**Kick-off: hotel delivery robot**

Hotel groups want a self-driving indoor robot that carries meals and guest supplies from reception to the room, rides the lifts and charges itself. They will own the machines, and their own technicians will repair them. We plan 3,000 a year at a works cost of at most USD 3,500 each.

**Carrying**
- One locked compartment with a powered door and a touch screen for the guest.
- Payload 10 kg. A box 220 mm wide, 240 mm deep and 220 mm high must go in level.
- A seated guest must reach in: threshold no higher than 700 mm.
- Half a litre of spilt drink must stay out of the machine.
- A hand caught by the door feels no more than 50 N.

**Size**
- At most 560 mm wide and 1,100 mm high, and able to turn round in a lift beside a guest.
- At most 55 kg empty, for two people to lift.

**Driving**
- Up to 1.5 m/s, and 7 degree ramps fully loaded.
- Lift thresholds: steps of 10 mm and gaps of 30 mm.
- Stops from full speed within 0.6 m on a dry level floor, also when power fails.
- It must not run down stairs or push on against a person if its main computer hangs.
- 6 hours between charges.

**Surroundings**
- Carpet and tile, room temperature, daily wiping.
- Top, door, threshold and charging contacts each take a 200 N push.
- Our existing dock has two contacts 48 mm apart, 120 mm above the floor, at 29.2 V and 5 A. Its infrared beacon is central, 165 mm above the floor.

**Upkeep**
- Battery changed in 10 minutes with hand tools.
- One person can wheel a dead robot out of the way.

We have a general machine and fabrication shop with coating and final assembly. Regular suppliers cover castings, forgings, plastics, rubber, profiles, springs, electronics and cable work.

# The design

**What the brief turns into**

- Loaded mass is 47 + 10 = 57 kg.
- A 7 degree ramp pulls back with 57 × 9.81 × sin 7° = 68 N.
- 1.5 m/s on a 165 mm wheel is 174 rpm.
- Stopping in 0.6 m needs at least 1.5² / (2 × 0.6) = 1.9 m/s², or 107 N.

**Turning in a lift, gripping at its threshold**

1. *Round base, drive axle through the middle.* Running the wheels against each other turns the robot inside its own outline. The alternative is a driven rear axle with one front caster. On a 560 mm disc with the axle 100 mm off centre, that sweeps a radius of 380 mm instead of 280 mm.

2. *The body stands on two casters, and the drive wheels are sprung.* With four rigid supports, a threshold under one caster can lift a drive wheel. Here both drive wheels sit on one steel rocker, pivoted 138 mm ahead of the axle. It swings 5 degrees each way, so the tyres rise and fall 12 mm.
   - Separate arms lose. The casters stand on the centre line and give little support sideways. At the wheel the springs give 15.5 × (85/138)² = 5.9 N/mm, so 30 N at 0.9 m height would lean the body about 4 degrees.
   - Each strut presses with 124 N, which is 124 × 85/138 = 76 N at the tyre. The wheel's own 32 N and a share of the rocker bring it to about 113 N.

3. *Bought hub motors.* Motor, bearings, encoder and brake come as one unit that a technician can swap. Inboard gear motors would add gearboxes to maintain.

| Per pair of wheels | Needed | Available |
|---|---|---|
| Drive force on the ramp | 68 N plus about 11 N rolling | 2 × 6.5 / 0.0825 = 158 N rated |
| Braking force | 107 N | 2 × 6 / 0.0825 = 145 N |
| Tyre friction for that braking, which unloads the tyres by 53/138 of its force | 107 / (226 − 41) = 0.58 | 145 / (226 − 56) = 0.85 for all of it |

   The brakes are applied by springs, so loss of power stops the robot.

4. *Casters of 75 mm under steel bridges.* In a 30 mm gap a caster sinks 37.5 − √(37.5² − 15²) = 3 mm. I estimate a blow of 1.1 kN at a step, still to be tested. In the 4.76 mm bridge, at the section through the caster's screw holes, that gives 550 × 38.4 / 193 = 110 N/mm², against a yield of 235. Such blows recur at every lift, so fatigue at the holes' edges must still be worked out.

**A door that stays out of the corridor**

5. *The door slides down.* A hinged door 303 mm wide would swing that far toward the guest. Sliding up, its top edge would reach 863 + 262 = 1,125 mm, above the height limit before any screen is added. Going down, it needs 262 mm below a threshold at 603 mm, and the deck lies at 206 mm.

6. *Racks on both edges, one cross shaft.* Both sides move together, so the door doesn't jam. The shaft turns at 100 rpm with 20 mm pinions: 105 mm/s, or 2.5 s for the travel.

7. *A magnetic clutch limits the force.* I take the motor at about 0.5 N m rated, which would push 50 N at the racks, plus the door's weight of about 4 N, and more when it stalls. Six 12 N magnets drag a steel disc at 11.4 mm radius. At a friction of 0.3 they slip at 0.25 N m, or 25 N at the door. A sprung bolt under one rack locks the door without current.

8. *The bin is a well.* Its floor lies about 50 mm below the threshold, and foam seals the joint with the sill. Half a litre stands 7 mm deep on 245 × 280 mm.

**Frame and skin: what gets knocked must come off**

9. *Frame inside, loose covers outside.* A 6.35 mm steel base plate, six pillars and a steel deck hold the heavy units low. Four slotted aluminium posts carry shelf, door rails and top plate. Load-bearing shells would save the posts, but a cracked shell would then mean a rebuild.

10. *Flat steel, laser-cut and bent.* The cost aim decides this. A cast or fully milled chassis needs tooling or long machining, while cut plate needs neither at 3,000 a year.

11. *Moulded ABS covers.* The volume pays for tools. Formed sheet would need its lugs and bosses glued on. The moulds ask for draft and even walls: 4 mm in the shells, 3 mm in cap and skirts. Door, brow, windows and light ring are polycarbonate. The racks are symmetrical, so one tool serves both edges of the door.

**Stopping without the computer**

12. *The scanner leads and the door trails.* The scanner looks out through a slot 260 mm above the floor. Two sonars ahead cover glass and low objects. The leading skirt hangs from its top edge and works four switches.

13. *A separate controller board* reads bumper, cliff sensors, a floor ranger and its own tilt sensor, and stops the drives itself. The stop button has two contacts, each on its own relay. It cuts drives, door and lock but leaves the computer running.

14. *Charging contacts 3 mm behind the skirt's nose*, so a wall meets the bumper first. Diodes keep them dead off the dock.

**Power and cables**

15. A 25.6 V, 20 Ah pack holds 512 Wh, or 6.4 h at an estimated 80 W. A key releases the brakes from the battery, or from a small reserve pack when the battery is flat.

16. Each hub lead ends in a plug on the battery tray's side and has slack for the suspension. The trunk to the head climbs behind the bin, clear of the door, with slack to lift the head 150 mm.

**Making**

- Laser and bend: base plate, deck, rocker, bridges, tray, shelf, sill, brackets. The pivot brackets are bent from flat bar. Bores that must line up are drilled or reamed after bending.
- Turning: pillars, pivot pins, clutch disc, contacts.
- Milling: axle clamps.
- Sawing and drilling: cross shaft.
- Circuit boards: from an electronics supplier.
- Moulding: covers, bin, racks, gears, contact block, rubber rim.
- Extrusion: posts, door rails.
- Die cutting: gaskets, pads, side strips.
- Bought: hub motors, casters, struts, battery, driver, computer, sensors, tablet, door motor, lock, fasteners.

**Assembly**

1. Fit casters, pivot brackets and rocker to the base plate, then sensors, tray and pillars.
2. Build up the deck with posts, charging port and scanner. Set it on the pillars and join the struts.
3. Clamp the wheels on from below.
4. Fit driver, boards and equipment panel.
5. Fit shelf, rails, bin, sill, door and door drive, then the top plate.
6. Lay the harnesses. Fit rear skirt, light ring and head.
7. Hang the shells, screw them at the seams and cover the screws with the strips.
8. Slide in the battery. Fit strap and front skirt.

**Service**

- Battery: one skirt screw, three sonar plugs, two strap screws and two battery plugs. It then slides out over the caster.
- Wheel: take off the front skirt, part the wheel's plug and lay the robot down. After four screws through the base plate's opening, the wheel comes out downward.
- Shell: peel the strips, undo two screws, lift it off its studs.

**Check against the brief**

| Target | Verdict |
|---|---|
| Width 560 mm | Met: 504 mm over the sonar faces, 554 mm with the wider base |
| Height 1,100 mm | Met: 970 mm |
| Mass 55 kg | Met by calculation: 47 kg |
| Payload 10 kg | To be tested; a pad on the steel shelf carries the bin's floor |
| Box 220 × 240 × 220 mm | Met: bin at least 245 mm wide and 280 mm deep, 253 mm from threshold to brow |
| Threshold 700 mm | Met: 603 mm, over the U panel's top edge |
| Spill | Held by volume; seal to be tested |
| Door force 50 N | 25 N plus about 4 N of door weight; clutch friction to be tested |
| 1.5 m/s, 7 degrees | Met by calculation: 174 rpm, and 79 N of the rated 158 N, at a tyre friction of 79 / (226 + 30) = 0.31, as driving forward loads the tyres by 53/138 of its force; held to 1 m/s down a ramp |
| Step 10 mm, gap 30 mm | To be tested; the step needs a run-up of about 0.3 m/s |
| Stop in 0.6 m | To be tested; about 0.46 m at a tyre friction of 0.8, plus reaction time, which may be 0.14 / 1.5 = 0.09 s |
| Stairs and people, computer hung | Separate controller; to be tested |
| 6 hours | 6.4 h estimated with a new pack, to be tested; missed at 80% of its capacity, with 5.1 h |
| 200 N pushes | Sill and contacts met by calculation: about 19 N/mm² in the sill against a yield of 160, 80 N/mm² in the contact bracket against 235; strength of top and door to be tested with the robot held. Missed standing free with the brakes on: 47 × 9.81 × 155 / 730 = 98 N at the door's middle tips it over, 114 N with the wider base |
| Dock | Met: contacts at 120 mm height, 48 mm apart; receiver at 165 mm; charging circuit for 29.2 V and 5 A, fused at 7.5 A |
| Battery in 10 minutes | To be tested |
| Dead robot wheeled away | Brake release provided; push to be tested |
| Lifts, touch screen | Lift radio fitted, to be tested with the hotels' lifts; 8 inch touch tablet on top |
| Carpet, tile, daily wiping | To be tested: rolling on carpet, and whether the hotels' cleaners crack ABS or polycarbonate |
| USD 3,500 | Not costed: bought parts, tools and shop hours must be priced before release; served by cut plate, bought hub motors and shared tools |

**Trade-offs, and what must change before release**

Two changes are still open, and the model has neither: a battery of at least 6 × 80 / (0.8 × 25.6) = 23.4 Ah, so that a worn one still lasts 6 hours, and a wider base, with casters and wheels further out and struts of a longer stroke.

- A firm stand is missed. With the wheels held, a push of about 39 N at the head from the door's side starts to lean the empty robot on its struts. This is an estimate. Weaker springs would cost grip. At 0.9 m height, about 47 × 9.81 × 155 / 900 = 79 N tips it right over its leading caster. Between that caster and a wheel the lever is only 184 × 155 / √(184² + 155²) = 119 mm, and 61 N starts to tip it. Casters and wheels must therefore move 25 mm outward on a base 554 mm wide, which costs room in the lift and raises these pushes to 92 N and 70 N; pushes from every side with the brakes on must show whether that is enough. For 200 N at the door it isn't: that takes a lever of 200 × 730 / (47 × 9.81) = 317 mm, which no 560 mm base has. We must ask the hotel groups whether they mean a robot that is held; until they answer, this stays open. On the wider base the struts need a longer stroke, because at the foot of a 7 degree ramp the tyres would fall 12 mm, all that they have now. To be worked out are plate, rim, rocker, deck, contact bracket, skirts and light ring for that width, the shells' foot above them, and a strut whose spring, now pressed only 8 mm, still pushes at the end of a longer stroke.
- Braking down a ramp takes longer than on the level: from 1.5 m/s it would take 1.5² / (2 × (2.4 − 1.2)) = 0.94 m, and the floor ranger looks only 0.84 m ahead of the leading caster. A tilt sensor on the controller board therefore holds the robot to 1 m/s there. At a tyre friction of 0.8 it brakes at 2.4 m/s², of which a 7 degree slope takes 1.2, so it stops in 1² / (2 × (2.4 − 1.2)) = 0.42 m plus reaction time.
- The door side has no floor ranger, and its two cliff sensors are close to its caster, so the controller board lets the robot back up at no more than 0.35 m/s.
- The open door covers the door-side camera, which is used only with the door shut.
- The stop button is red and sits on a yellow plate 90 mm across, as ISO 13850 asks. In white it would match the robot's other covers, but on the white cap a guest could overlook it in an emergency.

design.py (build123d, millimetres) builds the pieces and their assembly, and ends with product, the parts list, where each made piece names the folder of its shop programs. Its other words: bodies: what moves as one, the first standing still; joins: how the copies of a body hold; joints: a tree, each at 0 in the pose drawn; after: joints that move first; stops: copies that meet at the end of a range; loops: pins that close a linkage; couples: gears, screws, belts and cables; rolls: how it runs on the floor; springs: their two ends; order: each copy with the way it comes from, and how far; show: about six seconds of the product at work; along: threaded on before the wire is fixed; carries: the load of its use; yearly: how many are made in a year; spec: the ratings, loads, sizes and flows of such a product; drives: what moves each axis; tools: tool points with their payload; harnesses: wires and cables with their ends, holds and runs, cut to length. Part 1 of 4:

FILE: design.py
"""Hotel delivery robot: a round two-wheel base, a bin behind a sliding door, and a screen on top. The door faces -y; the scanner side leads."""
import functools
import math

from build123d import *


# ---- Heights of the chassis
CLEARANCE = 25
PLATE_Z, PLATE_T, PLATE_R = 27, 6.35, 235  # base plate
PLATE_TOP = PLATE_Z + PLATE_T
PLATE_CHAMFER, PLATE_PORT = 0.4, 10  # on the edges of its openings; the ports of speaker and cliff sensors
PILLAR_H, PILLAR_D = 170, 15.875
DECK_Z, DECK_T, DECK_R = PLATE_TOP + PILLAR_H, 3.04, 232
DECK_TOP = DECK_Z + DECK_T
ROOF_T, SHEET_T, THIN_T = 2.66, 1.9, 1.52  # 12, 14 and 16 gauge sheet
SHELF_TOP, SHELF_T = 541, DECK_T
POST, POST_H, POST_X, POST_YS = 20, 671, 148, (-82, 50)  # 20 x 20 slot 6 profile
DOWEL, SEAT_PIN, POST_KEY = (6, 10), (4, 20), 9  # spring pins; two dowels stand in a post's slots, so far from its axis
ROOF_Z = DECK_TOP + POST_H
ROOF_TOP = ROOF_Z + ROOF_T
WING_TOP = 836  # the top plate's seats for the shells

# ---- Covers
WALL, SEAM, BOND = 3, 0.2, 0.1  # wall, half the gap at a seam, glue line
DRAFT = math.tan(math.radians(0.6))
SHUT_ANGLE = 3.5  # lean of the edges along which a mould's halves shut on each other
SHUT_OFF = math.tan(math.radians(SHUT_ANGLE))
SKIRT_Z, SKIRT_TOP = 36, DECK_TOP + WALL
RIM_GAP = 1.5  # the bumper skirt's lower edge swings clear of the rubber rim, also when it has grown in the heat
SKIRT_ROWS = [(237, SKIRT_Z), (244.5, 68), (248.5, 101), (250, 135), (249.5, 170), (248, SKIRT_TOP)]  # radius, height
RING_R, RING_TOP_R, RING_TOP, LED_R = 248, 245, 233, 229
RING_SCREW_R, RING_SCREW_ANGLES, RING_SPACER = 218, (-60, -20, 20, 60), 7
SHELL_Z, SHELL_WALL = RING_TOP + 1.2, 4  # the shells hang clear of the ring, with room to grow in the heat
SHELL_ROOT, LUG_ROOT, BEVEL_ROOT = SHELL_WALL / 2, SHELL_WALL / 4, SHELL_WALL  # radii in the shells' inside corners, at their lugs, and behind the door's bevel
WAIST, WAIST_Z, TAPER = 213, 400, 0.015  # half width, its height, and its loss a millimetre
FLARE, FLARE_Z = 28, 420
FULL = 2.2  # exponent of the upper section: 2 is a circle
CORE = 200  # half width of the surface on which U panel, cap and the shells' lips meet
SHOULDER_Z, SHOULDER_SLOPE = 884, 0.8
DOOR_NOTCH = [  # x and z of the bevel's inner edge, then of its outer edge
    (0, 382, 0, 335), (40, 392, 50, 348), (72, 421, 90, 388), (98, 465, 120, 448), (121, 527, 142, 522), (138, 603, 154, 602),
    (145, 700, 158, 700), (147, 780, 159, 780), (150, 825, 162, 820), (158, 853, 169, 845), (174, 878, 183, 868)]
VISOR_NOTCH = [(0, 735, 0, 722), (45, 744, 50, 732), (80, 775, 88, 765), (105, 822, 115, 813), (128, 868, 138, 858), (152, 895, 160, 884), (174, 910, 181, 899)]
SLOT_Z, SLOT_H, SLOT_END, SCANNER_Y = 260, 24, (232, 14), 188
STRIP_Z, STRIP_L, STRIP_W, STRIP_T, STRIP_DEPTH = 571, 362, 38, 1, 1.4
LUG_X, LUG_HOLE, WING_W = 183, (191, 30), 76
SEAM_SCREW, SEAM_X, SEAM_SEAT_X, TONGUE_W = (9.5, 522), 204.7, 207.3, 34  # the shells' screws lie under the side strips
TOP_Z, TOP_TILT, CAP_R, CAP_EDGE, CAP_Z, CAP_SIDE_Z, DISH = 930, 12.5, CORE - 0.3, 24, 725, 862, 4
TOP = Plane((0, 0, TOP_Z), x_dir=(1, 0, 0), z_dir=(0, -math.sin(math.radians(TOP_TILT)), math.cos(math.radians(TOP_TILT))))
VISOR_YS, VISOR_ANGLE = (72, -76), 40  # the V that bounds the cap's visor: its tip at the visor's foot and at its top, and its half angle
BROW_LINE = [(0, -168), (35, -165), (70, -155), (98, -150), (122, -148), (143, -141), (160, -142), (185, -155)]  # its ends turn to cross the side wall steeply
BROW_Z, LINTEL_Z, LAP, LAP_HALF = 822, 856, 8, 115
SCREEN_V, SCREEN, GLASS, TABLET = 92, (172, 108), (188, 124, 1), (176, 112, 10)  # 8 inch, 16:10
STOP_V, STOP_D, STOP_PLATE = -52, 58, (90, 22.3, 1)  # the plate is the button's yellow ground: outside, hole and thickness
STANDOFFS = {"Front standoff": (146, -50, 25), "Middle standoff": (48, -62, 20), "Rear standoff": (144, 92, 55)}  # x, y and length, under the cap
CAP_POSTS = [(s * x, y, h) for x, y, h in STANDOFFS.values() for s in (-1, 1)]
CAP_SCREWS = [p[:2] for p in CAP_POSTS[:2] + CAP_POSTS[4:]]  # driven from below, beside the bin; the middle pair only props the stop button
REBATE, GASKET_T, GASKET_FITTED = 1.5, 1.5, 1  # the foam is squeezed by a third
GLASS_PROUD = GLASS[2] + GASKET_FITTED - REBATE
EYE_Z, EYE = 816, (96, 56, 12)  # window of the leading camera: width, height, corner
EYE_T, EYE_PLAY, EYE_SEAT = WALL / 2, 0.6, 3  # its thickness, the room round it for scatter and its gate, and the seat on which it is bonded
EYE_TILT, LEDGE_Z, LEDGE_L, EYE_CASE = 45, 853, 28, (90, 25, 25)  # the camera sees the floor from 0.2 to 2.8 m ahead of the skirt
RANGER, RANGER_EAR = (32, 18, 12), 2  # measures the floor 0.84 m ahead of the leading caster; the brakes need 0.5 m from 1.5 m/s
SILL_Z, PANEL_T = 603, 2.5
SILL_T, SILL_R, SILL_HALF = 2.66, 216, 132
PORT_Z, PORT_PITCH, PORT_D = 551, 38, 15
LENS_LS = (11.5, 18, 18, 11.5)  # each lens ends 2 behind the door's track, and sees 60 degrees through its port
GRILLE_LINE, GRILLE_TOP = [(0, 388), (38, 398), (70, 428)], 448
SONAR_Z, SONAR_ANGLE, SONAR_D = 135, 40, 16
LEAD_SONAR_ANGLE = 20  # two sonars look ahead, for glass and for what lies under the scanner's plane
SKIRT_SCREW_Z, SKIRT_SCREW_Y, SKIRT_SEAT_Y = 73, 243.5, 237
INLET_Z, INLET = 99, (44, 9)  # air inlet and finger pull of the front skirt
CONTACT_Z, CONTACT_X, CONTACT_WINDOW = 120, 24, (84, 32)
RECEIVER_Z, RECEIVER_HOLE, SWITCH_ANGLE, KEY_ANGLE, SWITCH_HOLE = 165, 13, 50, 42, 19.5

# ---- Door
DOOR_R, DOOR_HALF, DOOR_Z, DOOR_TOP, DOOR_TRAVEL = 194, 151.5, 596, 863, 262
DOOR_BOSS_X, DOOR_BOSS_ZS = 143, (606, 692, 784)
RACK_Y, RACK_T = -124, 3  # the rack's face toward the door
MODULE, BACKLASH, PINION_TEETH, GEAR_TEETH = 1, 0.3, 20, 40
RACK_Z, RACK_HALF, RACK_X, RACK_FACE, RACK_PLAY = 649, 152, 130, 8, 1
RACK_RIB = (3, 11)  # width and height of the rib behind the teeth, which keeps the rack's free end in mesh
RACK_BEAD = (1.5, 2, 0.4)  # width, height and root radius of the bead that hooks behind the rail's lip: the curved door narrows when it is pulled outward
MAGNET_X, MAGNET_Z = 152, 145  # the lips of the rail keep the magnet in the rack
RAIL_X, RAIL_T, RAIL_LIP, RAIL_L, RAIL_PLAY = POST_X + POST / 2, 3, 5, 584, 0.3
RAIL_Z, GROOVE_Y = RACK_Z - DOOR_TRAVEL / 2, RACK_Y + RACK_T / 2
RAIL_SCREWS, RAIL_PIN, RAIL_STOP = (-250, 0, 250), 40, RACK_HALF + DOOR_TRAVEL / 2 + 1.5
HALL_Y, HALL_ZS = -108, (RACK_Z - MAGNET_Z, RACK_Z - MAGNET_Z - DOOR_TRAVEL)
PINION_R = MODULE * PINION_TEETH / 2
SHAFT_D, SHAFT_HALF, PIN_D = 7.938, 137.5, 2  # 5/16 inch bright bar
SHAFT_Y, SHAFT_Z = RACK_Y + RACK_T + 1.25 * MODULE + PINION_R, RACK_Z - 43 * math.pi * MODULE
MOTOR_Y = SHAFT_Y + MODULE * GEAR_TEETH
MOTOR_SCREWS = [(11 * a, 11 * b) for a in (-1, 1) for b in (-1, 1)]
CHEEK_XS, GEAR_X, GEAR_L, PINION_X = (-100, 121), -101.5, 9.8, 122.5
PINION_PIN, DISC_PIN = 3.5, 7
PIN_XS = (-PINION_X - PINION_PIN, GEAR_X - GEAR_L - DISC_PIN, PINION_X + PINION_PIN)
MOTOR_BORE, MOTOR_FLAT = 5.92, 2.47  # presses on a 6 mm motor shaft, 5.5 over its flat
CLUTCH_R = 11.4  # six magnets of 12 N cling to the disc and are dragged round by the gear
LOCK_Z, LOCK_STROKE, LOCK_SCREWS = RACK_Z - RACK_HALF - 4.5, 8, [(0, -7.5), (0, 7.5)]
DRIVE_SCREWS = [(x, y) for x in (-20, 70) for y in (-122, -56)]

# ---- Bin
BIN_W, BIN_L, BIN_H, BIN_Z, BIN_WALL = 245, 280, 320, 550, 2.5
BIN_Y = BIN_L / 2
BIN_SEAT_Y, BIN_BOSS_X, BIN_BOSS_ZS = 150, 54, (564, 860)
APRON_Y, APRON_Z = BIN_WALL - BIN_Y, 524  # the shelf's front flange
APRON_SCREWS = [(x, APRON_Z) for x in (-81, -27, 27, 81)]
JAMB_X, JAMB_TOP, SILL_Y = 136, 877, -BIN_Y - GASKET_FITTED  # the flange round the bin's mouth, and the sill's face on its gasket
SEAL_Z, SEAL_W = (537, 594), 6  # foot and top of the well's gasket, and its width
LAMP, BIN_VENT = (0, 790), 7
CAMERA_FOOT = 2

# ---- Wheels and suspension
TRACK, WHEEL_D, TYRE_W, AXLE_D, AXLE_FLATS, AXLE_L = 368, 165, 42, 17, 14, 76
AXLE_Z = WHEEL_D / 2
CASTER_Y, CASTER_D, CASTER_TRAIL, CASTER_PITCH, CASTER_HEAD = 171, 75, 16, 46, 12
CASTER_H, CASTER_ROOM, BRIDGE = 89.5, 59, (170, 62)  # the body stands on both casters: their height, the radius of their openings, their bridges
BRIDGE_T, BRIDGE_HOLE, BRIDGE_NUT_HOLE = 4.76, 6.6, 5.4  # the bridges take the casters' blows at steps and lift gaps
BRIDGE_TOP = CASTER_H + BRIDGE_T
ARM_X, ARM_W, ARM_T, ARM_SLOPE, ARM_SWING = 130, 42, 4.76, 24, 5  # the rocker's two arms; the tyres rise and fall 12
ARM = Pos(0, 0, AXLE_Z) * Rot(-ARM_SLOPE, 0, 0)  # the rocker's own frame: x is the axle, and y slopes down toward the pivot
ARM_SIDE, ARM_Z, ARM_TOP = ARM_X + ARM_W / 2, AXLE_FLATS / 2, AXLE_FLATS / 2 + ARM_T
ROCKER_YS = (-34, 34, 112)  # tips of the arms, and both edges of the cross member
EAR_Y, EAR_Z, EAR_R, STRUT_Y = 138, 29, 12, 52  # pivot and strut on the rocker's flanges; the pivot lies low, so that braking hardly unloads the tyres
_, PIVOT_Y, PIVOT_Z = (ARM * Pos(0, EAR_Y, EAR_Z)).position
PIVOT_D, PIVOT_PLAY, BUSH_D = 10, 0.04, 12
FORK_W, FORK_L, FORK_TOP = ARM_W + 3 + 2 * ARM_T, 44.45, PIVOT_Z + 14  # the pivot bracket, of 1 3/4 x 3/16 inch flat bar
PIVOT_HEAD, PIVOT_L, CLIP_AT, CLIP_GROOVE = (14, 3), 58.5, 55, (8, 1.1)  # groove for DIN 6799 size 8
STRUT_L, STRUT_LEAN, STRUT_STROKE, STRUT_W, STRUT_HOLE = 100, 14, 7.5, 24, 8.4  # coil-over dampers: between the eyes, stroke each way, length of a sleeve
STRUT_EYE, PISTON_Z = (18, 12, 12), 40  # an eye's outside, bore and width
SPRING_Z, SPRING_D, SPRING_WIRE, SPRING_FREE, SPRING_FITTED = 31, 25, 3, 58, 50  # 15.5 N/mm and 124 N; each tyre then carries 113 N
STRUT_X = ARM_SIDE - ARM_T - STRUT_W / 2
STRUT = Pos((ARM * Pos(0, STRUT_Y, EAR_Z)).position) * Rot(-STRUT_LEAN, 0, 0)
STRUT_LOW, STRUT_HIGH = (tuple((STRUT * Pos(0, 0, z)).position)[1:] for z in (0, STRUT_L))
CLEVIS_W, CLEVIS_L = STRUT_W + 0.2 + 2 * DECK_T, 44  # the strut bracket
CLAMP_X, CLAMP, CLAMP_GAP, CLAMP_PITCH, CLAMP_PIN_Y = 127, (30, 62, 20), 0.2, (17, 34), 26
CLAMP_HOLE, CLAMP_PIN_HOLE, CLAMP_NUT_HOLE, AXLE_PLAY = 6.6, 4.2, 8.7, 0.1  # the clamp lies between two shoulders of the axle, and sets the track
WHEEL_WAY = (104, -62, 16)  # inner edge and ends of the opening through which clamp and axle come out downward
SUNK_HEAD = 13.44  # ISO 10642 M6
TAP_DEPTH, DRILL_DEPTH = 16, 20  # blind threads in pillars and posts

# ---- Supply and electronics
BATTERY, BATTERY_Y = (140, 244, 100), -28  # flat enough to slide out over the front caster
RESERVE, RESERVE_AT = (55, 45, 48), (-122, -115)  # frees the brakes when the battery is flat
SPACER_L, FOAM_T, FOAM_FITTED, LINER_T = 18, 3, 2, 1
TRAY_Z, TRAY_LEG_Y, TRAY_LEG_W = 97, 38, 90
BATTERY_Z, TRAY_SIDE = TRAY_Z + SHEET_T + LINER_T, BATTERY[0] / 2 + 1 + SHEET_T
PLUG_Y, PLUG_Z = -40, 96  # each hub motor's plug, on the tray's side, in reach with the front skirt off
STRAP_Y, STRAP_Z, STRAP = BATTERY[1] / 2 + FOAM_FITTED, 123, (188, 30)
SPEAKER_AT, EDGE_R, EDGE_CASE = (122, -115), 224, (30, 12, 14)  # on the base plate: the speaker, and cliff sensors and bumper switches round its edge
CLIFF_ANGLES = (-144, 144, -15, 15)  # the door's side has two, 60 ahead of its caster: enough for the 0.35 m/s at which the robot backs up
BUMPER_ANGLES, PLUNGER_Z, PLUNGER_R = (-126, -165, 126, 165), 42, 235.2  # the leading skirt is the bumper: some 40 N on it trip a switch
CONTACT_SEAT_Y, HANGER_T, BLOCK_H, BLOCK_WALL, SLEEVE_L = 232, 3.42, 13, 2.5, 5  # the contacts lie 3 behind the skirt's nose, so that the bumper trips before a wall meets them
CONTACT_HEAD, CONTACT_SHANK, CONTACT_L = (18, 2), (5.9, 15), 28
SCANNER_Z = DECK_TOP + PLATE_T
DRIVER_Y, DRIVER = 78, (150, 97, 31)
FAN_AT = (-36, -168)
CABLE_GRIPS, GRIP_BORE = [(-86, 0), (86, 0)], 5.8
GROMMETS = {"battery": (-138, -30), "sonars": (106, -158), "left sonar": (-106, -158), "charge": (-62, 162), "receiver": (62, 162)}
BACK_T, BACK_Y, BACK_Z = 2.66, POST_YS[1] - POST / 2, (305, 490)  # equipment panel
BACK_SCREWS = [(x, z) for z in (320, 475) for x in (-POST_X, POST_X)]
COMPUTER_AT, COMPUTER = (0, 415), (150, 110, 45)
ROUTER_AT, ROUTER = (110, 425), (44, 80, 26)
RADIO_AT, RADIO = (0, 562), (50, 36, 18)  # on the shelf's rear flange: its aerial stands free between bin and shell, both plastic
BOARD_T, BOARD_POST = 1.6, 10
BOARDS = {"Power board": (120, 124), "Controller board": (100, 80), "Door board": (80, 60)}
POWER_AT, CONTROLLER_AT, DOOR_BOARD_AT = (-64, -75), (64, -92), (-88, 435)
BOARD_PROPS = {"Power board": [(-55, 23), (55, 23)]}  # two more standoffs, beside the heavy plugs

LOW = (Align.CENTER, Align.CENTER, Align.MIN)
HIGH = (Align.CENTER, Align.CENTER, Align.MAX)


def level(z):
    return Plane.XY.offset(z)


def facing(y):
    """Sketch plane at y: its axes are x and z, and it extrudes toward -y."""
    return Plane.XZ.offset(-y)


def across(x):
    """Sketch plane at x: its axes are y and z, and it extrudes toward +x."""
    return Plane.YZ.offset(x)


def polar(r, angle):
    """The point at r, turned from -y toward +x."""
    return r * math.sin(math.radians(angle)), -r * math.cos(math.radians(angle))


def both_sides(half):
    """A symmetric line from its right half, which starts on the middle."""
    return [(-x, *rest) for x, *rest in half[:0:-1]] + [tuple(p) for p in half]


def block(x0, x1, y0, y1, z0, z1, mode=Mode.ADD):
    with Locations(((x0 + x1) / 2, (y0 + y1) / 2, (z0 + z1) / 2)):
        Box(abs(x1 - x0), abs(y1 - y0), abs(z1 - z0), mode=mode)


def rounds(plane, points, d, length, mode=Mode.ADD):
    """Cylinders that stand on a plane, or hang under it if the length is negative."""
    with Locations(*[plane.location * Pos(*p) for p in points]):
        Cylinder(d / 2, abs(length), align=LOW if length > 0 else HIGH, mode=mode)


def holes(plane, points, d, depth):
    rounds(plane, points, d, depth, Mode.SUBTRACT)


def bosses(plane, points, d, length):
    """Drafted bosses, d across at their seat on the plane."""
    with Locations(*[plane.location * Pos(*p) for p in points]):
        Cone(d / 2, d / 2 + 1.5 * DRAFT * length, length, align=LOW)


# ---------------------------------------------------------------- The skin


def girth(z):
    return WAIST - TAPER * (z - WAIST_Z) + FLARE * max(0, (FLARE_Z - z) / (FLARE_Z - SHELL_Z)) ** 2.3


def fullness(z):
    t = min(max((z - SHELL_Z) / 300, 0), 1)
    return 2 + (FULL - 2) * t * t * (3 - 2 * t)


def front_y(x, r, n=FULL):
    return -r * (1 - (abs(x) / r) ** n) ** (1 / n)


def oval_point(a, b, n, angle, z):
    x, y = polar(1, angle)
    r = (abs(x / a) ** n + abs(y / b) ** n) ** (-1 / n)
    return Vector(r * x, r * y, z)


def closed_curve(points):
    """A smooth loop through 24 points, in eight arcs."""
    curve = Edge.make_spline(list(points), periodic=True, parameters=list(range(25))).geom_adaptor()
    slope = lambda k: Vector(*curve.DN(k % 24, 1).Coord())
    return Wire([Edge.make_spline([points[(k + i) % 24] for i in range(4)], [slope(k), slope(k + 3)], parameters=[0, 1, 2, 3], scale=False) for k in range(1, 25, 3)])


def oval(z, a, b):
    return closed_curve([oval_point(a, b, FULL, angle, z) for angle in range(90, 450, 15)])


def half_oval(z, a, b, n, past):
    """The half section on the -y side. It leaves the seam with draft, and is closed beyond it."""
    points = [oval_point(a, b, n, angle, z) for angle in range(-90, 91, 15)]
    step = a * math.radians(15)
    curve = Edge.make_spline(points, [Vector(0.02, -1, 0) * step, Vector(0.02, 1, 0) * step], parameters=list(range(13)), scale=False)
    corners = [points[-1], Vector(a, past, z), Vector(-a, past, z), points[0]]
    return Wire([curve, *(Edge.make_line(p, q) for p, q in zip(corners, corners[1:]))])


@functools.cache
def hull(inset):
    return Solid.make_loft([half_oval(z, r, r, fullness(z), 5 + inset) for z in range(215, 936, 30)
                            for r in [girth(z) - inset * math.hypot(1, girth(z + 0.5) - girth(z - 0.5))]])


def column(r, z0, z1):
    """Upright half body of the upper section."""
    return Solid.make_loft([half_oval(z0 + (z1 - z0) * k / 12, r, r, FULL, 220 - r) for k in range(13)])


def shoulder(inset, longer):
    """The cone that bevels a shell's top edge; the edge rises where the cone is longer than wide."""
    return Solid.make_loft([half_oval(z, a, a + longer, FULL, 12 + inset) for z, low in ((200, 770), (770, 770), (945, 945))
                            for a in [CORE + SHOULDER_SLOPE * (SHOULDER_Z - low) - inset * math.hypot(1, SHOULDER_SLOPE)]], ruled=True)


def notch(rows):
    """What a bevelled U-shaped opening takes out of a shell."""
    inner = [Vector(x, front_y(x, CORE + 1.2), z) for x, z in both_sides([r[:2] for r in rows])]
    outer = [Vector(x, front_y(x, girth(z), fullness(z)), z) for x, z in both_sides([r[2:] for r in rows])]
    outer = [q + (q - p) * 0.3 for p, q in zip(inner, outer)]
    run = [sum((b - a).length for a, b in zip(inner[:k], inner[1:])) for k in range(len(inner))]
    wires = []
    for line in ([Vector(p.X * 0.96, -20, p.Z + 6) for p in inner], inner, outer, [Vector(p.X, -300, p.Z) for p in outer]):
        corners = [line[-1], Vector(line[-1].X, line[-1].Y, 990), Vector(line[0].X, line[0].Y, 990), line[0]]
        wires.append(Wire([Edge.make_spline(line, parameters=run), *(Edge.make_line(p, q) for p, q in zip(corners, corners[1:]))]))
    return Solid.make_loft(wires, ruled=True)


def lug(x0, x1, y_tip, y_seat, z, length, thick=WALL):
    """A level rib that thickens toward -y for draft; at y_seat it lies on z and is so thick."""
    with BuildPart() as part:
        for y in (y_tip, y_tip - length):
            with BuildSketch(facing(y)), Locations(((x0 + x1) / 2, z + thick / 2)):
                Rectangle(abs(x1 - x0) + 2 * DRAFT * (y_seat - y), thick + 2 * DRAFT * (y_seat - y))
        loft()
    return part.part


def scanner_slot(grow):
    """The V-shaped pocket through which the scanner looks."""
    x, y = SLOT_END
    run = (SCANNER_Y - y) / x
    with BuildPart() as part:
        with BuildSketch(across(-270)):
            Polygon(*[(v, SLOT_Z + s * (SLOT_H / 2 + grow - DRAFT * (v + SCANNER_Y))) for v, s in ((20, -1), (20, 1), (-280, 1), (-280, -1))], align=None)
        extrude(amount=540)
        with BuildSketch(level(SLOT_Z - 30)), Locations((0, grow * math.hypot(1, run))):
            Polygon((0, -SCANNER_Y), (-260, 260 * run - SCANNER_Y), (-260, -270), (260, -270), (260, 260 * run - SCANNER_Y), align=None)
        extrude(amount=60, mode=Mode.INTERSECT)
        fillet(part.edges().filter_by(lambda e: abs((e % 0.5).X * (e % 0.5).Y) > 0.1), SHELL_ROOT + grow)  # along the V
    return part.part


def scanner_room():
    """Room for the scanner's head at the tip of the V."""
    half, length = 27, 67
    with BuildPart() as part:
        with BuildSketch(level(SLOT_Z)), Locations((0, -SCANNER_Y - half)):
            Polygon((-half, 0), (half, 0), (half + SHUT_OFF * length, length), (-half - SHUT_OFF * length, length), align=None)
        extrude(amount=20, both=True)
    return part.part


def strip_seat(side):
    return Plane((side * (girth(STRIP_Z) - STRIP_DEPTH), 0, STRIP_Z), x_dir=(-side * TAPER, 0, 1), z_dir=(side, 0, TAPER))


def shell_body(rear, inset):
    """A shell's solid half body, so far under its outer face."""
    with BuildPart() as part:
        add(hull(inset))
        add(shoulder(inset, 36 if rear else -50), mode=Mode.INTERSECT)
        add(notch(VISOR_NOTCH if rear else DOOR_NOTCH).translate((0, inset, -0.4 * inset)), mode=Mode.SUBTRACT)
        if rear:
            add(scanner_slot(inset), mode=Mode.SUBTRACT)
    return part.part


def shell_moulding(rear):
    with BuildPart() as room:
        add(shell_body(rear, SHELL_WALL))
        if not rear:
            foot = DOOR_NOTCH[0][3]
            fillet(room.edges().sort_by_distance((0, -girth(foot), foot))[0], BEVEL_ROOT)
        add(column(CORE, 300, 960))
        for side in (-1, 1):
            for z in (SHELF_TOP, WING_TOP):  # lugs
                add(lug(side * LUG_X, side * 230, -STRIP_W / 2 - 3, -WING_W / 2, z, 110), mode=Mode.SUBTRACT)
            add(lug(side * SEAM_X, side * 230, 1, -TONGUE_W / 2, SEAM_SCREW[1] - 7, 60, 14), mode=Mode.SUBTRACT)
        for z0, z1, radius in [(SHELF_TOP - 5, SHOULDER_Z, LUG_ROOT)] + rear * [(SHELL_Z, WAIST_Z, SHELL_ROOT)]:  # where the lugs and the scanner's pocket meet the wall
            wall = max(room.faces(), key=lambda face: len(face.inner_wires()))
            fillet(wall.inner_wires().edges().filter_by_position(Axis.Z, z0, z1), radius)
    with BuildPart() as part:
        add(shell_body(rear, 0))
        block(-300, 300, -300, -SEAM, SHELL_Z, 1000, Mode.INTERSECT)
        add(room.part, mode=Mode.SUBTRACT)
        with BuildSketch(strip_seat(-1), strip_seat(1)):
            SlotOverall(STRIP_L + 0.6, STRIP_W + 0.6)
        extrude(amount=6, mode=Mode.SUBTRACT)
        for side in (-1, 1):
            holes(across(side * SEAM_SEAT_X), [(-SEAM_SCREW[0], SEAM_SCREW[1])], 8.4, side * 6)
        if rear:
            add(scanner_room(), mode=Mode.SUBTRACT)
    return part.part


def shell(rear):
    with BuildPart() as part:
        add(shell_moulding(rear))
        for z in (SHELF_TOP, WING_TOP):
            holes(level(z - 1), [(s * LUG_HOLE[0], -LUG_HOLE[1]) for s in (-1, 1)], 4.5, 5)
        for side in (-1, 1):
            holes(across(side * SEAM_SEAT_X), [(-SEAM_SCREW[0], SEAM_SCREW[1])], 4.8, -side * 4)
    return part.part


def make_front_shell():
    return shell(rear=False)


def make_rear_shell():
    return shell(rear=True)


@functools.cache
def cap_body(inset):
    """The cap as a solid, so far under its outer face: a rounded rim, a shallow dish, and the screen's plinth."""
    top, foot = TOP.offset(-inset), CAP_Z - 10 - inset
    rings = []
    for angle in range(90, 450, 15):  # the profile at each bearing: foot, then seven points along the rounding, from its start to its end
        way = oval_point(1, 1, FULL, angle, 0)
        edge = CAP_EDGE - 7 * way.Y - inset  # rounder over the door than behind the screen
        side = lambda z: way * (CAP_R - inset - DRAFT * (z - CAP_Z)) + Vector(0, 0, z)
        up = (side(1000) - side(foot)).normalized()
        corner = side(foot) + up * ((top.origin - side(foot)).dot(top.z_dir) / up.dot(top.z_dir))
        inward = top.z_dir.cross(oval_point(1, 1, FULL, angle + 1, 0) - oval_point(1, 1, FULL, angle - 1, 0)).normalized()
        reach = edge * math.tan(math.radians(up.get_angle(inward)) / 2)
        centre = corner - up * reach + (inward - up * up.dot(inward)).normalized() * edge
        start, end = corner - up * reach - centre, corner + inward * reach - centre
        rings.append([side(foot), *(centre + (start * (1 - k / 6) + end * (k / 6)).normalized() * edge for k in range(7))])
    wires = [closed_curve(ring) for ring in zip(*rings)]
    skin = [Face(wires[0]), *Shell.make_loft(wires[:2]).faces(), *Shell.make_loft(wires[1:]).faces(), Face(wires[-1])]
    with BuildPart() as dish:
        add(Solid.make_loft([top.location * Pos(0, 12) * oval(z, a + inset / 6, a - 15 + inset / 6) for z, a in ((-DISH, 148), (1, 166))]))
        with BuildSketch(top.offset(-DISH - 1)), Locations((0, SCREEN_V + 20)):
            RectangleRounded(224 - inset, 208 - inset, 18 - inset / 2)
        extrude(amount=DISH + 3, taper=40, mode=Mode.SUBTRACT)
    with BuildPart() as part:
        add(Solid(Shell(skin)))
        add(dish.part, mode=Mode.SUBTRACT)
    return part.part


def brow_zone(back):
    """All in front of the brow's wavy edge, which leans for the mould's shut-off."""
    with BuildPart() as part:
        with BuildSketch(level(890)):
            with BuildLine():
                line = Spline(*[(x, y + back) for x, y in both_sides(BROW_LINE)])
                Polyline(line @ 1, (BROW_LINE[-1][0], -230), (-BROW_LINE[-1][0], -230), line @ 0)
            make_face()
        extrude(amount=80, dir=(0, -SHUT_OFF, 1), both=True)
    return part.part


def lintel():
    with BuildSketch(facing(-100)) as opening, Locations((0, LINTEL_Z - 50)):
        RectangleRounded(284, 100, 40)
    return opening.sketch


def cap_foot():
    """What lies under the cap's lower edge. The visor drops behind the rear shell's notch, with its edges square to the wall."""
    low, high = VISOR_YS
    with BuildPart() as below:
        with BuildSketch(across(-260)):
            Polygon((-260, 660), (260, 660), (260, CAP_SIDE_Z), (-80, CAP_SIDE_Z), (-112, BROW_Z), (-260, BROW_Z), align=None)
        extrude(amount=520)
        with BuildSketch(level(CAP_Z)), Locations((0, low)):
            Polygon((0, 0), polar(600, 180 - VISOR_ANGLE), polar(600, 180 + VISOR_ANGLE), align=None)
        extrude(amount=240, dir=(0, high - low, CAP_SIDE_Z - CAP_Z), mode=Mode.SUBTRACT)
    return below.part


def eye_outline(y, grow):
    with BuildSketch(facing(y)) as outline, Locations((0, EYE_Z)):
        RectangleRounded(EYE[0] + 2 * grow, EYE[1] + 2 * grow, EYE[2] + grow)
    return outline.sketch


def make_top_cap():
    with BuildPart() as posts:  # bosses for inserts
        for x, y, h in CAP_POSTS:
            bosses(level(ROOF_TOP + h), [(x, y)], 9.4, 30)
            holes(level(ROOF_TOP + h), [(x, y)], 5, 9)
    with BuildPart() as room:
        add(cap_body(WALL / 2))
        add(brow_zone(LAP + SEAM), mode=Mode.INTERSECT)
        block(-LAP_HALF - 1, LAP_HALF + 1, -240, 0, 800, 1000, Mode.INTERSECT)
        add(cap_body(WALL))
        add(posts.part, mode=Mode.SUBTRACT)
    with BuildPart() as openings:
        extrude(eye_outline(210, EYE_PLAY), amount=30)
        add(cap_body(EYE_T + BOND), mode=Mode.SUBTRACT)
        extrude(eye_outline(210, -EYE_SEAT), amount=30)
        add(cap_foot())
        add(brow_zone(SEAM))
        with BuildSketch(TOP.offset(-REBATE)), Locations((0, SCREEN_V)):
            RectangleRounded(GLASS[0] + 1, GLASS[1] + 1, 4.5)
        extrude(amount=5, dir=(0, 0, 1))
        with BuildSketch(TOP.offset(-2)), Locations((0, SCREEN_V)):
            RectangleRounded(TABLET[0] + 0.6, TABLET[1] + 1, 3)
        extrude(amount=4, dir=(0, 0, 1), both=True)
        with BuildSketch(TOP.offset(-DISH - WALL / 2)), Locations((0, STOP_V)):  # IEC 60947-5-1 hole of 22.3, drawn along the pull
            Ellipse(11.15, 11.5)
        extrude(amount=4, dir=(0, 0, 1), both=True)
    with BuildPart() as part:
        add(cap_body(0))
        add(openings.part, mode=Mode.SUBTRACT)
        add(room.part, mode=Mode.SUBTRACT)
    return part.part


def make_brow():
    with BuildPart() as outer:  # a tongue laps under the cap
        add(cap_body(WALL / 2 + BOND))
        add(brow_zone(LAP), mode=Mode.INTERSECT)
        block(-LAP_HALF, LAP_HALF, -240, 0, 800, 1000, Mode.INTERSECT)
    with BuildPart() as part:
        add(cap_body(0))
        add(brow_zone(0), mode=Mode.INTERSECT)
        add(outer.part)
        add(cap_body(WALL), mode=Mode.SUBTRACT)
        block(-220, 220, -240, 0, 700, BROW_Z, Mode.SUBTRACT)
        extrude(lintel(), amount=120, mode=Mode.SUBTRACT)
    return part.part


def curved_sheet(outline, r, t):
    """What an outline, seen from the front, cuts from a wall of the upper section."""
    with BuildPart() as part:
        add(column(r, 320, 900))
        add(column(r - t, 310, 910), mode=Mode.SUBTRACT)
        extrude(outline, amount=130, dir=(0, -1, 0), mode=Mode.INTERSECT)
    return part.part


def make_camera_window():
    with BuildPart() as part:
        extrude(eye_outline(-180, 0), amount=30)
        add(cap_body(0), mode=Mode.INTERSECT)
        add(cap_body(EYE_T), mode=Mode.SUBTRACT)
    return part.part


def grille_outline(grow):
    (_, z0), (x1, z1), (x2, z2) = GRILLE_LINE
    with BuildSketch(facing(-100)) as outline:
        with BuildLine():
            foot = Spline(*both_sides([(0, z0 - grow), (x1 + grow / 2, z1 - grow), (x2 + 1.5 * grow, z2)]))
            top = Line((48 + grow / 2, GRILLE_TOP + grow), (-48 - grow / 2, GRILLE_TOP + grow))
            RadiusArc(foot @ 1, top @ 0, -32)
            RadiusArc(top @ 1, foot @ 0, -32)
        make_face()
    return outline.sketch


PORTS = [((k - 1.5) * PORT_PITCH, PORT_Z) for k in range(4)]
PANEL_R = CORE - BOND
PANEL_BACK = PANEL_R - PANEL_T - BOND


def make_u_panel():
    with BuildSketch(facing(-100)) as outline:
        with BuildLine():  # it reaches a third of the way under the shell's bevel
            edge = Spline(*both_sides([(x + min(8, x / 8), z + (low - z) / 3) for x, z, _, low in DOOR_NOTCH[:5]] + [(DOOR_NOTCH[5][0] + 8, SILL_Z)]))
            Line(edge @ 1, edge @ 0)
        make_face()
    with BuildPart() as part:
        add(curved_sheet(outline.sketch, PANEL_R, PANEL_T))
        extrude(grille_outline(SEAM), amount=130, dir=(0, -1, 0), mode=Mode.SUBTRACT)
        holes(facing(-100), PORTS, PORT_D, 130)
    return part.part


def make_grille():
    """Lets the fan's air out."""
    with BuildPart() as part:
        add(curved_sheet(grille_outline(0), PANEL_R - 0.6, PANEL_T))
        add(curved_sheet(grille_outline(5), PANEL_BACK, 1.2))
        holes(facing(-100), [(8 * (k - (n - 1) / 2), GRILLE_TOP - 10 - 8 * row) for row, n in enumerate((12, 13, 12, 11, 8, 3)) for k in range(n)], 2.5, 130)
    return part.part


def make_sensor_window():
    with BuildSketch(facing(-100)) as strip, Locations((0, PORT_Z)):
        SlotOverall(3 * PORT_PITCH + 26, 26)
    with BuildSketch(facing(-100)) as panes, Locations(*PORTS):
        Circle(PORT_D / 2 - SEAM)
    with BuildPart() as part:
        add(curved_sheet(strip.sketch, PANEL_BACK, 1.5))
        add(curved_sheet(panes.sketch, PANEL_BACK + 1.5, 2))
    return part.part


def make_door():
    with BuildSketch(facing(-100)) as outline, Locations((0, (DOOR_Z + DOOR_TOP) / 2)):
        RectangleRounded(2 * DOOR_HALF, DOOR_TOP - DOOR_Z, 6)
    spots = [(s * DOOR_BOSS_X, z) for s in (-1, 1) for z in DOOR_BOSS_ZS]
    with BuildPart() as part:
        bosses(facing(RACK_Y), spots, 6.4, 20)
        add(column(DOOR_R - WALL / 2, 320, 900), mode=Mode.INTERSECT)
        add(curved_sheet(outline.sketch, DOOR_R, WALL))
        holes(facing(RACK_Y), spots, 2.3, 9)
    return part.part


def make_side_strip():
    with BuildPart() as part:
        with BuildSketch():
            SlotOverall(STRIP_L, STRIP_W)
        extrude(amount=STRIP_T)
    return part.part


RING_SCREWS = [polar(RING_SCREW_R, angle) for angle in RING_SCREW_ANGLES]


def lead_way():
    """The way for the LED strips' leads through the ring's inner wall, at its joints."""
    with BuildPart() as part:
        with BuildSketch(level(SKIRT_TOP - 1)):
            Rectangle(2 * LED_R + 6, 22)
        extrude(amount=18, taper=SHUT_ANGLE)
    return part.part


def make_light_ring():
    """Half of the ring: a channel, open below, whose inner wall carries the LED strip."""
    with BuildPart() as part:
        with BuildSketch(Plane.XZ) as section:
            Polygon((RING_R, SKIRT_TOP), (RING_TOP_R, RING_TOP), (LED_R - WALL + 0.4, RING_TOP), (LED_R - WALL, SKIRT_TOP), (LED_R - 0.3, SKIRT_TOP),
                    (LED_R, RING_TOP - WALL), (RING_TOP_R - WALL + 0.4, RING_TOP - WALL), (RING_R - WALL, SKIRT_TOP), align=None)
            fillet(section.vertices().filter_by(lambda v: v.Y > SKIRT_TOP + 1), 1)
        revolve(axis=Axis.Z)
        block(-260, 260, -BOND, 260, 200, 240, Mode.SUBTRACT)
        add(lead_way(), mode=Mode.SUBTRACT)
        with BuildSketch(level(SKIRT_TOP)), Locations(*[Location(polar(RING_SCREW_R + 1, a), a) for a in RING_SCREW_ANGLES]):  # feet
            RectangleRounded(16, 17, 1)
        extrude(amount=WALL, taper=1)
        holes(level(SKIRT_TOP), RING_SCREWS, 4.5, WALL)
    return part.part


def barrel(inset):
    return Solid.make_loft([half_oval(z, r - inset, r - inset, 2, 5 + inset) for r, z in SKIRT_ROWS])


def on_skirt(angle, z=SONAR_Z, r=SKIRT_ROWS[3][0]):
    """Plane on the skirt's outer face, looking outward."""
    return Plane((*polar(r, angle), z), x_dir=(*polar(1, angle + 90), 0), z_dir=(*polar(1, angle), 0))


def skirt_moulding(rear):
    with BuildPart() as room:
        add(barrel(WALL))
        for x, y in RING_SCREWS:  # lugs
            deck_edge = -math.sqrt(DECK_R**2 - (abs(x) - 8) ** 2)
            for v, wide in ((y + 7, 18), (y - 70, 21)):
                with BuildSketch(facing(v)), Locations((x, SKIRT_TOP + 1)):
                    Rectangle(wide, WALL + (1 if rear else 0.7) + DRAFT * (deck_edge - v), align=(Align.CENTER, Align.MAX))
            loft(mode=Mode.SUBTRACT)
        if not rear:
            with Locations(facing(-SKIRT_SEAT_Y).location * Pos(0, SKIRT_SCREW_Z)):
                Cone(5, 5.3, 15, align=LOW, mode=Mode.SUBTRACT)
    with BuildPart() as part:
        add(barrel(0))
        add(room.part, mode=Mode.SUBTRACT)
        block(-260, 260, -SEAM, 260, 0, 240, Mode.SUBTRACT)
        if rear:
            with BuildSketch(facing(-230)), Locations((0, CONTACT_Z)):
                RectangleRounded(CONTACT_WINDOW[0] + 1.4, CONTACT_WINDOW[1] + 1.4, 6.7)
            extrude(amount=30, mode=Mode.SUBTRACT)
        else:
            holes(facing(-SKIRT_SEAT_Y), [(0, SKIRT_SCREW_Z)], 4.5, 15)
            holes(facing(-SKIRT_SCREW_Y), [(0, SKIRT_SCREW_Z)], 8.2, 5)
            with BuildSketch(facing(-230)), Locations((0, INLET_Z)):
                SlotOverall(*INLET)
            extrude(amount=30, mode=Mode.SUBTRACT)
            with BuildSketch(level(SKIRT_TOP)), Locations(*RING_SCREWS):  # forks slide round the ring's spacers: this skirt comes off with its one screw
                r = RING_SPACER / 2 + 0.4
                Polygon((-r, -r), (r, -r), (r + 1, 8), (-r - 1, 8), align=None)
            extrude(amount=-WALL - 1, mode=Mode.SUBTRACT)
    return part.part


def make_front_skirt():
    with BuildPart() as part:
        add(skirt_moulding(rear=False))
        for angle in (-SONAR_ANGLE, 0, SONAR_ANGLE):
            holes(on_skirt(angle).offset(2), [(0, 0)], SONAR_D, -8)
    return part.part


REAR_SKIRT_HOLES = [(SWITCH_ANGLE, SWITCH_HOLE), (KEY_ANGLE, SWITCH_HOLE), (LEAD_SONAR_ANGLE, SONAR_D), (-LEAD_SONAR_ANGLE, SONAR_D)]  # 19 mm panel switches, and sonars


def make_rear_skirt():
    with BuildPart() as part:
        add(skirt_moulding(rear=True))
        holes(level(SKIRT_TOP), RING_SCREWS, 4.5, -WALL - 1)
        holes(facing(-230), [(0, RECEIVER_Z)], RECEIVER_HOLE, 30)
        for angle, d in REAR_SKIRT_HOLES:
            holes(on_skirt(angle).offset(2), [(0, 0)], d, -8)
    return part.part


def make_bottom_rim():
    with BuildPart() as part:
        with BuildSketch(Plane.XZ) as section:
            with Locations((PLATE_R - 4, CLEARANCE)):
                Rectangle(6.5, SKIRT_Z - RIM_GAP - CLEARANCE, align=Align.MIN)
            fillet(section.vertices().group_by(Axis.X)[-1], 1.5)
            with Locations((PLATE_R - 4, PLATE_Z)):
                Rectangle(4, PLATE_T, align=Align.MIN, mode=Mode.SUBTRACT)
        revolve(axis=Axis.Z)
    return part.part


# ---------------------------------------------------------------- Chassis


def corners(w, h, at=(0, 0)):
    return [(at[0] + a * w / 2, at[1] + b * h / 2) for a in (-1, 1) for b in (-1, 1)]


def pair(x, v):
    return [(-x, v), (x, v)]


def above_below(at, pitch):
    return [(at[0], at[1] - pitch / 2), (at[0], at[1] + pitch / 2)]


def board_holes(name, at=(0, 0)):
    return corners(BOARDS[name][0] - 10, BOARDS[name][1] - 10, at) + shifted(BOARD_PROPS.get(name, []), at)


def shifted(points, at):
    return [(x + at[0], y + at[1]) for x, y in points]


PILLARS = corners(340, 216) + pair(102, 194)
POSTS = [(x, y) for y in POST_YS for x in (-POST_X, POST_X)]
POST_DOWELS = [p for at in POSTS[:2] for p in above_below(at, 2 * POST_KEY)]  # clock the posts that carry the door's rails
BRIDGE_SCREWS = [p for y in (-CASTER_Y, CASTER_Y) for p in corners(BRIDGE[0] - 18, 40, (0, y))]
FORKS = pair(ARM_X, PIVOT_Y)
FORK_FEET, FORK_PINS = corners(19, 28), pair(9.5, 0)
FORK_SCREWS, FORK_DOWELS = ([p for at in FORKS for p in shifted(spots, at)] for spots in (FORK_FEET, FORK_PINS))
CLAMP_FEET, CLAMP_SEATS = corners(*CLAMP_PITCH), above_below((0, 0), 2 * CLAMP_PIN_Y)
CLAMP_SCREWS, CLAMP_PINS = ([p for at in pair(CLAMP_X, 0) for p in shifted(spots, at)] for spots in (CLAMP_FEET, CLAMP_SEATS))
CLEVISES, CLEVIS_FEET = pair(STRUT_X, STRUT_HIGH[0]), above_below((0, 0), 30)
CLEVIS_SCREWS = [p for at in CLEVISES for p in shifted(CLEVIS_FEET, at)]
TRAY_FEET = corners(TRAY_LEG_W - 20, 2 * TRAY_LEG_Y + 26)
TRAY_SCREWS = shifted(TRAY_FEET, (0, BATTERY_Y))
STRAP_SCREWS = pair(STRAP[0] / 2 - 9, STRAP_Z)
CLIFFS, BUMPERS = ([Location(polar(EDGE_R, a), a) for a in angles] for angles in (CLIFF_ANGLES, BUMPER_ANGLES))
EDGE_SCREWS, RESERVE_SCREWS = pair(10.5, 0), corners(44, 34)
CLIFF_FIXINGS, BUMPER_FIXINGS = ([tuple((at * Pos(*p)).position)[:2] for at in places for p in EDGE_SCREWS] for places in (CLIFFS, BUMPERS))
SKIRT_STOPS = [polar(PLATE_R - 10.5, half + a) for half in (0, 180) for a in (-62, -24, 24, 62)]  # a kicked skirt gives 3.5 and then bears on these
CONTACT_FOOT = pair(33, -215) + pair(50, -215)
SCANNER_SCREWS = pair(20, 0)
DRIVER_SCREWS = corners(DRIVER[0] - 9, 80)
FAN_SCREWS = corners(40, 40)
SPEAKER_SCREWS = corners(44, 44)
BLOCK_SCREWS, RECEIVER_SCREWS, EYE_SCREWS, TABLET_SCREWS, RADIO_SCREWS = pair(7, 0), pair(13, 0), pair(22.5, 0), pair(70, 0), pair(15, 0)
VESA = corners(75, 75)  # VESA 75
SHELL_SCREWS = corners(2 * LUG_HOLE[0], 2 * LUG_HOLE[1])
ANGLE_L, ANGLE_HOLE = 28, 18
SHELF_Z = SHELF_TOP - SHELF_T
SEAT_Z = SHELF_Z - ANGLE_L - SEAT_PIN[0] / 2  # the shelf's brackets sit on pins in the posts
SHELF_SCREWS = pair(POST_X, POST_YS[0] + POST / 2 + ANGLE_HOLE) + pair(POST_X, BACK_Y - ANGLE_HOLE)
ALL_RING_SCREWS = RING_SCREWS + [(-x, -y) for x, y in RING_SCREWS]


def folded(plane, line, t):
    """Section of a bent sheet along a middle line; the inner radius is one thickness."""
    points = [Vector(*p) for p in line]
    ways = [(q - p).normalized() for p, q in zip(points, points[1:])]
    lefts = [Vector(-w.Y, w.X) * (t / 2) for w in ways]
    mitres = [lefts[0], *((a + b) / (1 + a.dot(b) / a.dot(a)) for a, b in zip(lefts, lefts[1:])), lefts[-1]]
    with BuildSketch(plane) as section:
        Polygon(*[p - m for p, m in zip(points, mitres)], *[p + m for p, m in zip(points, mitres)][::-1], align=None)
        for p, m, a, b in zip(points[1:-1], mitres[1:-1], ways, ways[1:]):
            inner = m * math.copysign(1, a.cross(b).Z)
            for corner, radius in ((p + inner, t), (p - inner, 2 * t)):
                fillet(section.vertices().sort_by_distance(corner)[0], radius)
    return section.sketch


def channel(width, web, tip):
    return [(-width / 2, tip), (-width / 2, web), (width / 2, web), (width / 2, tip)]


def hat(feet, width, foot, top):
    return [(-feet / 2, foot), *channel(width, top, foot), (feet / 2, foot)]


def turned(profile):
    """A solid of revolution about z from (radius, z) points."""
    with BuildPart() as part:
        with BuildSketch(Plane.XZ):
            Polygon(*profile, align=None)
        revolve(axis=Axis.Z)
    return part.part


def blind_m6(z, way):
    """Profile of a blind M6 hole, from the drill's point to its mouth."""
    return [(r, z + way * depth) for r, depth in ((0, DRILL_DEPTH + 1.5), (2.5, DRILL_DEPTH), (2.5, TAP_DEPTH), (3, TAP_DEPTH), (3, 0))]


def base_plate_blank():
    with BuildPart() as part:
        with BuildSketch():
            Circle(PLATE_R)
            with Locations(*pair(TRACK / 2, 0)):
                RectangleRounded(TYRE_W + 10, WHEEL_D + 5, 10, mode=Mode.SUBTRACT)
            inner, front, rear = WHEEL_WAY
            with Locations(*pair((inner + TRACK / 2) / 2, (front + rear) / 2)):
                RectangleRounded(TRACK / 2 - inner, rear - front, 6, mode=Mode.SUBTRACT)
        extrude(amount=PLATE_T)
        holes(Plane.XY, above_below((0, 0), 2 * CASTER_Y), 2 * CASTER_ROOM, PLATE_T)
        holes(Plane.XY, BRIDGE_SCREWS + FORK_SCREWS, 6, PLATE_T)
        holes(Plane.XY, FORK_DOWELS, DOWEL[0], PLATE_T)
        holes(Plane.XY, TRAY_SCREWS + SKIRT_STOPS, 5, PLATE_T)
        holes(Plane.XY, shifted(SPEAKER_SCREWS, SPEAKER_AT) + shifted(RESERVE_SCREWS, RESERVE_AT) + CLIFF_FIXINGS + BUMPER_FIXINGS, 3.4, PLATE_T)
        holes(Plane.XY, shifted([(0, 0)] + [polar(17, angle) for angle in range(0, 360, 60)], SPEAKER_AT), PLATE_PORT, PLATE_T)
        with Locations(*CLIFFS):
            Hole(PLATE_PORT / 2)
        with Locations(*[Pos(x, y) * Rot(180, 0, 0) for x, y in PILLARS]):
            CounterSinkHole(3.3, SUNK_HEAD / 2, counter_sink_angle=90)
    return part.part


def plate_openings(face):
    """The outlines that are chamfered on a face of the base plate: openings for wheels and casters, ports, and on the underside tapped and dowel holes."""
    sizes = (PLATE_PORT,) if face.normal_at().Z > 0 else (PLATE_PORT, 5, 6)
    return face.inner_wires().filter_by(lambda wire: (width := round(wire.bounding_box().size.X, 1)) > TYRE_W or width in sizes)


def make_base_plate():
    with BuildPart() as part:
        add(base_plate_blank())
        chamfer([edge for face in part.faces().filter_by(Plane.XY) for edge in plate_openings(face).edges()], PLATE_CHAMFER)
    return part.part

def make_deck():
    with BuildPart() as part:
        Cylinder(DECK_R, DECK_T, align=LOW)
        holes(Plane.XY, PILLARS, 6.6, DECK_T)
        holes(Plane.XY, POSTS, 5.5, DECK_T)
        holes(Plane.XY, POST_DOWELS, DOWEL[0], DECK_T)
        holes(Plane.XY, [*GROMMETS.values(), *CABLE_GRIPS], 25, DECK_T)
        holes(Plane.XY, [FAN_AT], 46, DECK_T)
        holes(Plane.XY, board_holes("Power board", POWER_AT) + board_holes("Controller board", CONTROLLER_AT), 4.2, DECK_T)
        holes(Plane.XY, ALL_RING_SCREWS + CLEVIS_SCREWS + [(x, -y) for x, y in CONTACT_FOOT] + shifted(DRIVER_SCREWS, (0, DRIVER_Y)), 5.4, DECK_T)
        holes(Plane.XY, shifted(FAN_SCREWS, FAN_AT), 3, DECK_T)
        holes(Plane.XY, shifted(SCANNER_SCREWS, (0, SCANNER_Y)), 3.4, DECK_T)
    return part.part


def make_deck_pillar():
    r = PILLAR_D / 2
    with BuildPart() as part:
        with BuildSketch(Plane.XZ):
            Polygon(*blind_m6(0, 1), (r - 0.5, 0), (r, 0.5), (r, PILLAR_H - 0.5), (r - 0.5, PILLAR_H), *blind_m6(PILLAR_H, -1)[::-1], align=None)
        revolve(axis=Axis.Z)
    return part.part


def make_caster_bridge():
    """Carries a caster. The front one's tongue takes the skirt's screw; the leading one's ends the bumper's travel."""
    mid, tongue = CASTER_H + BRIDGE_T / 2, BRIDGE_T / 2 - SKIRT_SEAT_Y
    with BuildPart() as part:
        extrude(folded(facing(-CASTER_Y), hat(BRIDGE[0], 2 * CASTER_ROOM + BRIDGE_T, PLATE_TOP + BRIDGE_T / 2, mid), BRIDGE_T), amount=BRIDGE[1] / 2, both=True)
        extrude(folded(Plane.YZ, [(-CASTER_Y, mid), (tongue, mid), (tongue, SKIRT_SCREW_Z - 8)], BRIDGE_T), amount=15, both=True)
        holes(level(PLATE_TOP), BRIDGE_SCREWS[:4], BRIDGE_HOLE, BRIDGE_T)
        holes(level(CASTER_H), corners(CASTER_PITCH, CASTER_PITCH, (0, -CASTER_Y)), 5.5, BRIDGE_T)
        holes(facing(-SKIRT_SEAT_Y), [(0, SKIRT_SCREW_Z)], BRIDGE_NUT_HOLE, -BRIDGE_T)
    return part.part


def make_pivot_bracket():
    with BuildPart() as part:
        extrude(folded(Plane.XZ, channel(FORK_W - ARM_T, PLATE_TOP + ARM_T / 2, FORK_TOP), ARM_T), amount=FORK_L / 2, both=True)
        holes(level(PLATE_TOP), FORK_FEET, 6.6, ARM_T)
        holes(level(PLATE_TOP), FORK_PINS, DOWEL[0], ARM_T)
        holes(across(-FORK_W), [(0, PIVOT_Z)], PIVOT_D, 2 * FORK_W)
    return part.part


def make_rocker():
    """One sprung frame for both drive wheels: they follow the floor between the casters, and the body can't roll."""
    tip, inner, end = ROCKER_YS
    with BuildPart() as part:
        extrude(folded(facing(EAR_Y + EAR_R), channel(2 * ARM_SIDE - ARM_T, ARM_Z + ARM_T / 2, EAR_Z + EAR_R), ARM_T), amount=EAR_Y + EAR_R - tip)
        with BuildSketch(Plane.YZ) as flange:
            with BuildLine():
                edge = Polyline((EAR_Y, EAR_Z + EAR_R), (tip, EAR_Z + EAR_R), (tip, 0), (end, 0), (end, EAR_Z - EAR_R), (EAR_Y, EAR_Z - EAR_R))
                ThreePointArc(edge @ 1, (EAR_Y + EAR_R, EAR_Z), edge @ 0)
            make_face()
            fillet(flange.vertices().sort_by_distance((tip, EAR_Z + EAR_R))[0], EAR_R)
        extrude(amount=ARM_SIDE, both=True, mode=Mode.INTERSECT)
        with BuildSketch(level(ARM_Z)), Locations((0, tip)):
            RectangleRounded(2 * (ARM_SIDE - ARM_W), 2 * (inner - tip), 12)
        extrude(amount=ARM_T, mode=Mode.SUBTRACT)
        holes(level(ARM_Z), CLAMP_SCREWS, CLAMP_NUT_HOLE, ARM_T)
        holes(level(ARM_Z), CLAMP_PINS, SEAT_PIN[0], ARM_T)
        holes(across(-ARM_SIDE), [(STRUT_Y, EAR_Z)], STRUT_HOLE, 2 * ARM_SIDE)
        holes(across(-ARM_SIDE), [(EAR_Y, EAR_Z)], BUSH_D, 2 * ARM_SIDE)
    return part.part


def make_strut_bracket():
    """Hangs under the deck, against which the strut presses it."""
    with BuildPart() as part:
        extrude(folded(Plane.XZ, channel(CLEVIS_W - DECK_T, DECK_Z - DECK_T / 2, STRUT_HIGH[1] - 11), DECK_T), amount=CLEVIS_L / 2, both=True)
        fillet(part.edges().filter_by(Axis.X).group_by(Axis.Z)[0], 6)
        holes(level(DECK_Z), CLEVIS_FEET, 4.5, -DECK_T)
        holes(across(-CLEVIS_W), [(0, STRUT_HIGH[1])], STRUT_HOLE, 2 * CLEVIS_W)
    return part.part


def make_axle_clamp():
    """Its groove is shallower than the axle's flats, so the screws squeeze the axle. Two pins place it on the rocker."""
    with BuildPart() as part:
        with BuildSketch():
            RectangleRounded(*CLAMP[:2], 3)
        extrude(amount=CLAMP[2])
        Box(CLAMP[0], AXLE_D + 0.1, AXLE_FLATS - CLAMP_GAP, align=LOW, mode=Mode.SUBTRACT)
        holes(Plane.XY, CLAMP_FEET, CLAMP_HOLE, CLAMP[2])
        holes(Plane.XY, CLAMP_SEATS, CLAMP_PIN_HOLE, CLAMP[2])
    return part.part


def make_pivot_pin():
    with BuildPart() as part:
        Cylinder((PIVOT_D - PIVOT_PLAY) / 2, PIVOT_L, align=LOW)
        chamfer(part.edges().sort_by(Axis.Z)[-1], 0.8)
        Cylinder(PIVOT_HEAD[0] / 2, PIVOT_HEAD[1], align=HIGH)
        with BuildSketch(level(CLIP_AT)):
            Circle(PIVOT_D)
            Circle(CLIP_GROOVE[0] / 2, mode=Mode.SUBTRACT)
        extrude(amount=CLIP_GROOVE[1], mode=Mode.SUBTRACT)
    return part.part


def tube(outer, bore, length):
    with BuildPart() as part:
        Cylinder(outer / 2, length, align=LOW)
        Hole(bore / 2)
    return part.part


def make_battery_tray():
    """Two rails with side guides, on legs that are bent down between them; four ears take the straps."""
    mid, foot, guide, ear = TRAY_Z + SHEET_T / 2, PLATE_TOP + SHEET_T / 2, TRAY_SIDE - SHEET_T / 2, STRAP_Y - SHEET_T / 2
    with BuildPart() as part:
        extrude(folded(Plane.XZ, channel(2 * guide, mid, STRAP_Z + STRAP[1] / 2), SHEET_T), amount=STRAP_Y - 8, both=True)
        for s in (-1, 1):
            block(-TRAY_LEG_W / 2 - 3, TRAY_LEG_W / 2 + 3, s * (TRAY_LEG_Y - 8), s * STRAP_Y, TRAY_Z, TRAY_Z + SHEET_T, Mode.SUBTRACT)
            extrude(folded(level(STRAP_Z), [(s * x, y) for y, x in channel(2 * ear, guide, STRAP[0] / 2)], SHEET_T), amount=STRAP[1] / 2, both=True)
        extrude(folded(Plane.YZ, hat(2 * TRAY_LEG_Y + 44, 2 * TRAY_LEG_Y, foot, mid), SHEET_T), amount=TRAY_LEG_W / 2, both=True)
        holes(level(PLATE_TOP), TRAY_FEET, 5.5, SHEET_T)
        holes(facing(STRAP_Y), STRAP_SCREWS, 6.4, 2 * STRAP_Y)
    return part.part


def make_battery_strap():
    """A bar across one end of the battery. With the front skirt and the front strap off, the battery slides out over the caster."""
    with BuildPart() as part:
        with BuildSketch():
            RectangleRounded(*STRAP, 4)
        extrude(amount=HANGER_T)
        holes(Plane.XY, shifted(STRAP_SCREWS, (0, -STRAP_Z)), 5.5, HANGER_T)
    return part.part


def pad(w, h, t):
    with BuildPart() as part:
        with BuildSketch():
            RectangleRounded(w, h, 4)
        extrude(amount=t)
    return part.part


def make_battery_pad():
    """Slick film on one rail of the tray."""
    return pad(18, 228, LINER_T)


def make_strap_pad():
    return pad(60, 20, FOAM_T)


def make_bin_pad():
    """Carries the middle of the bin's floor on the shelf."""
    return pad(200, 60, 5)
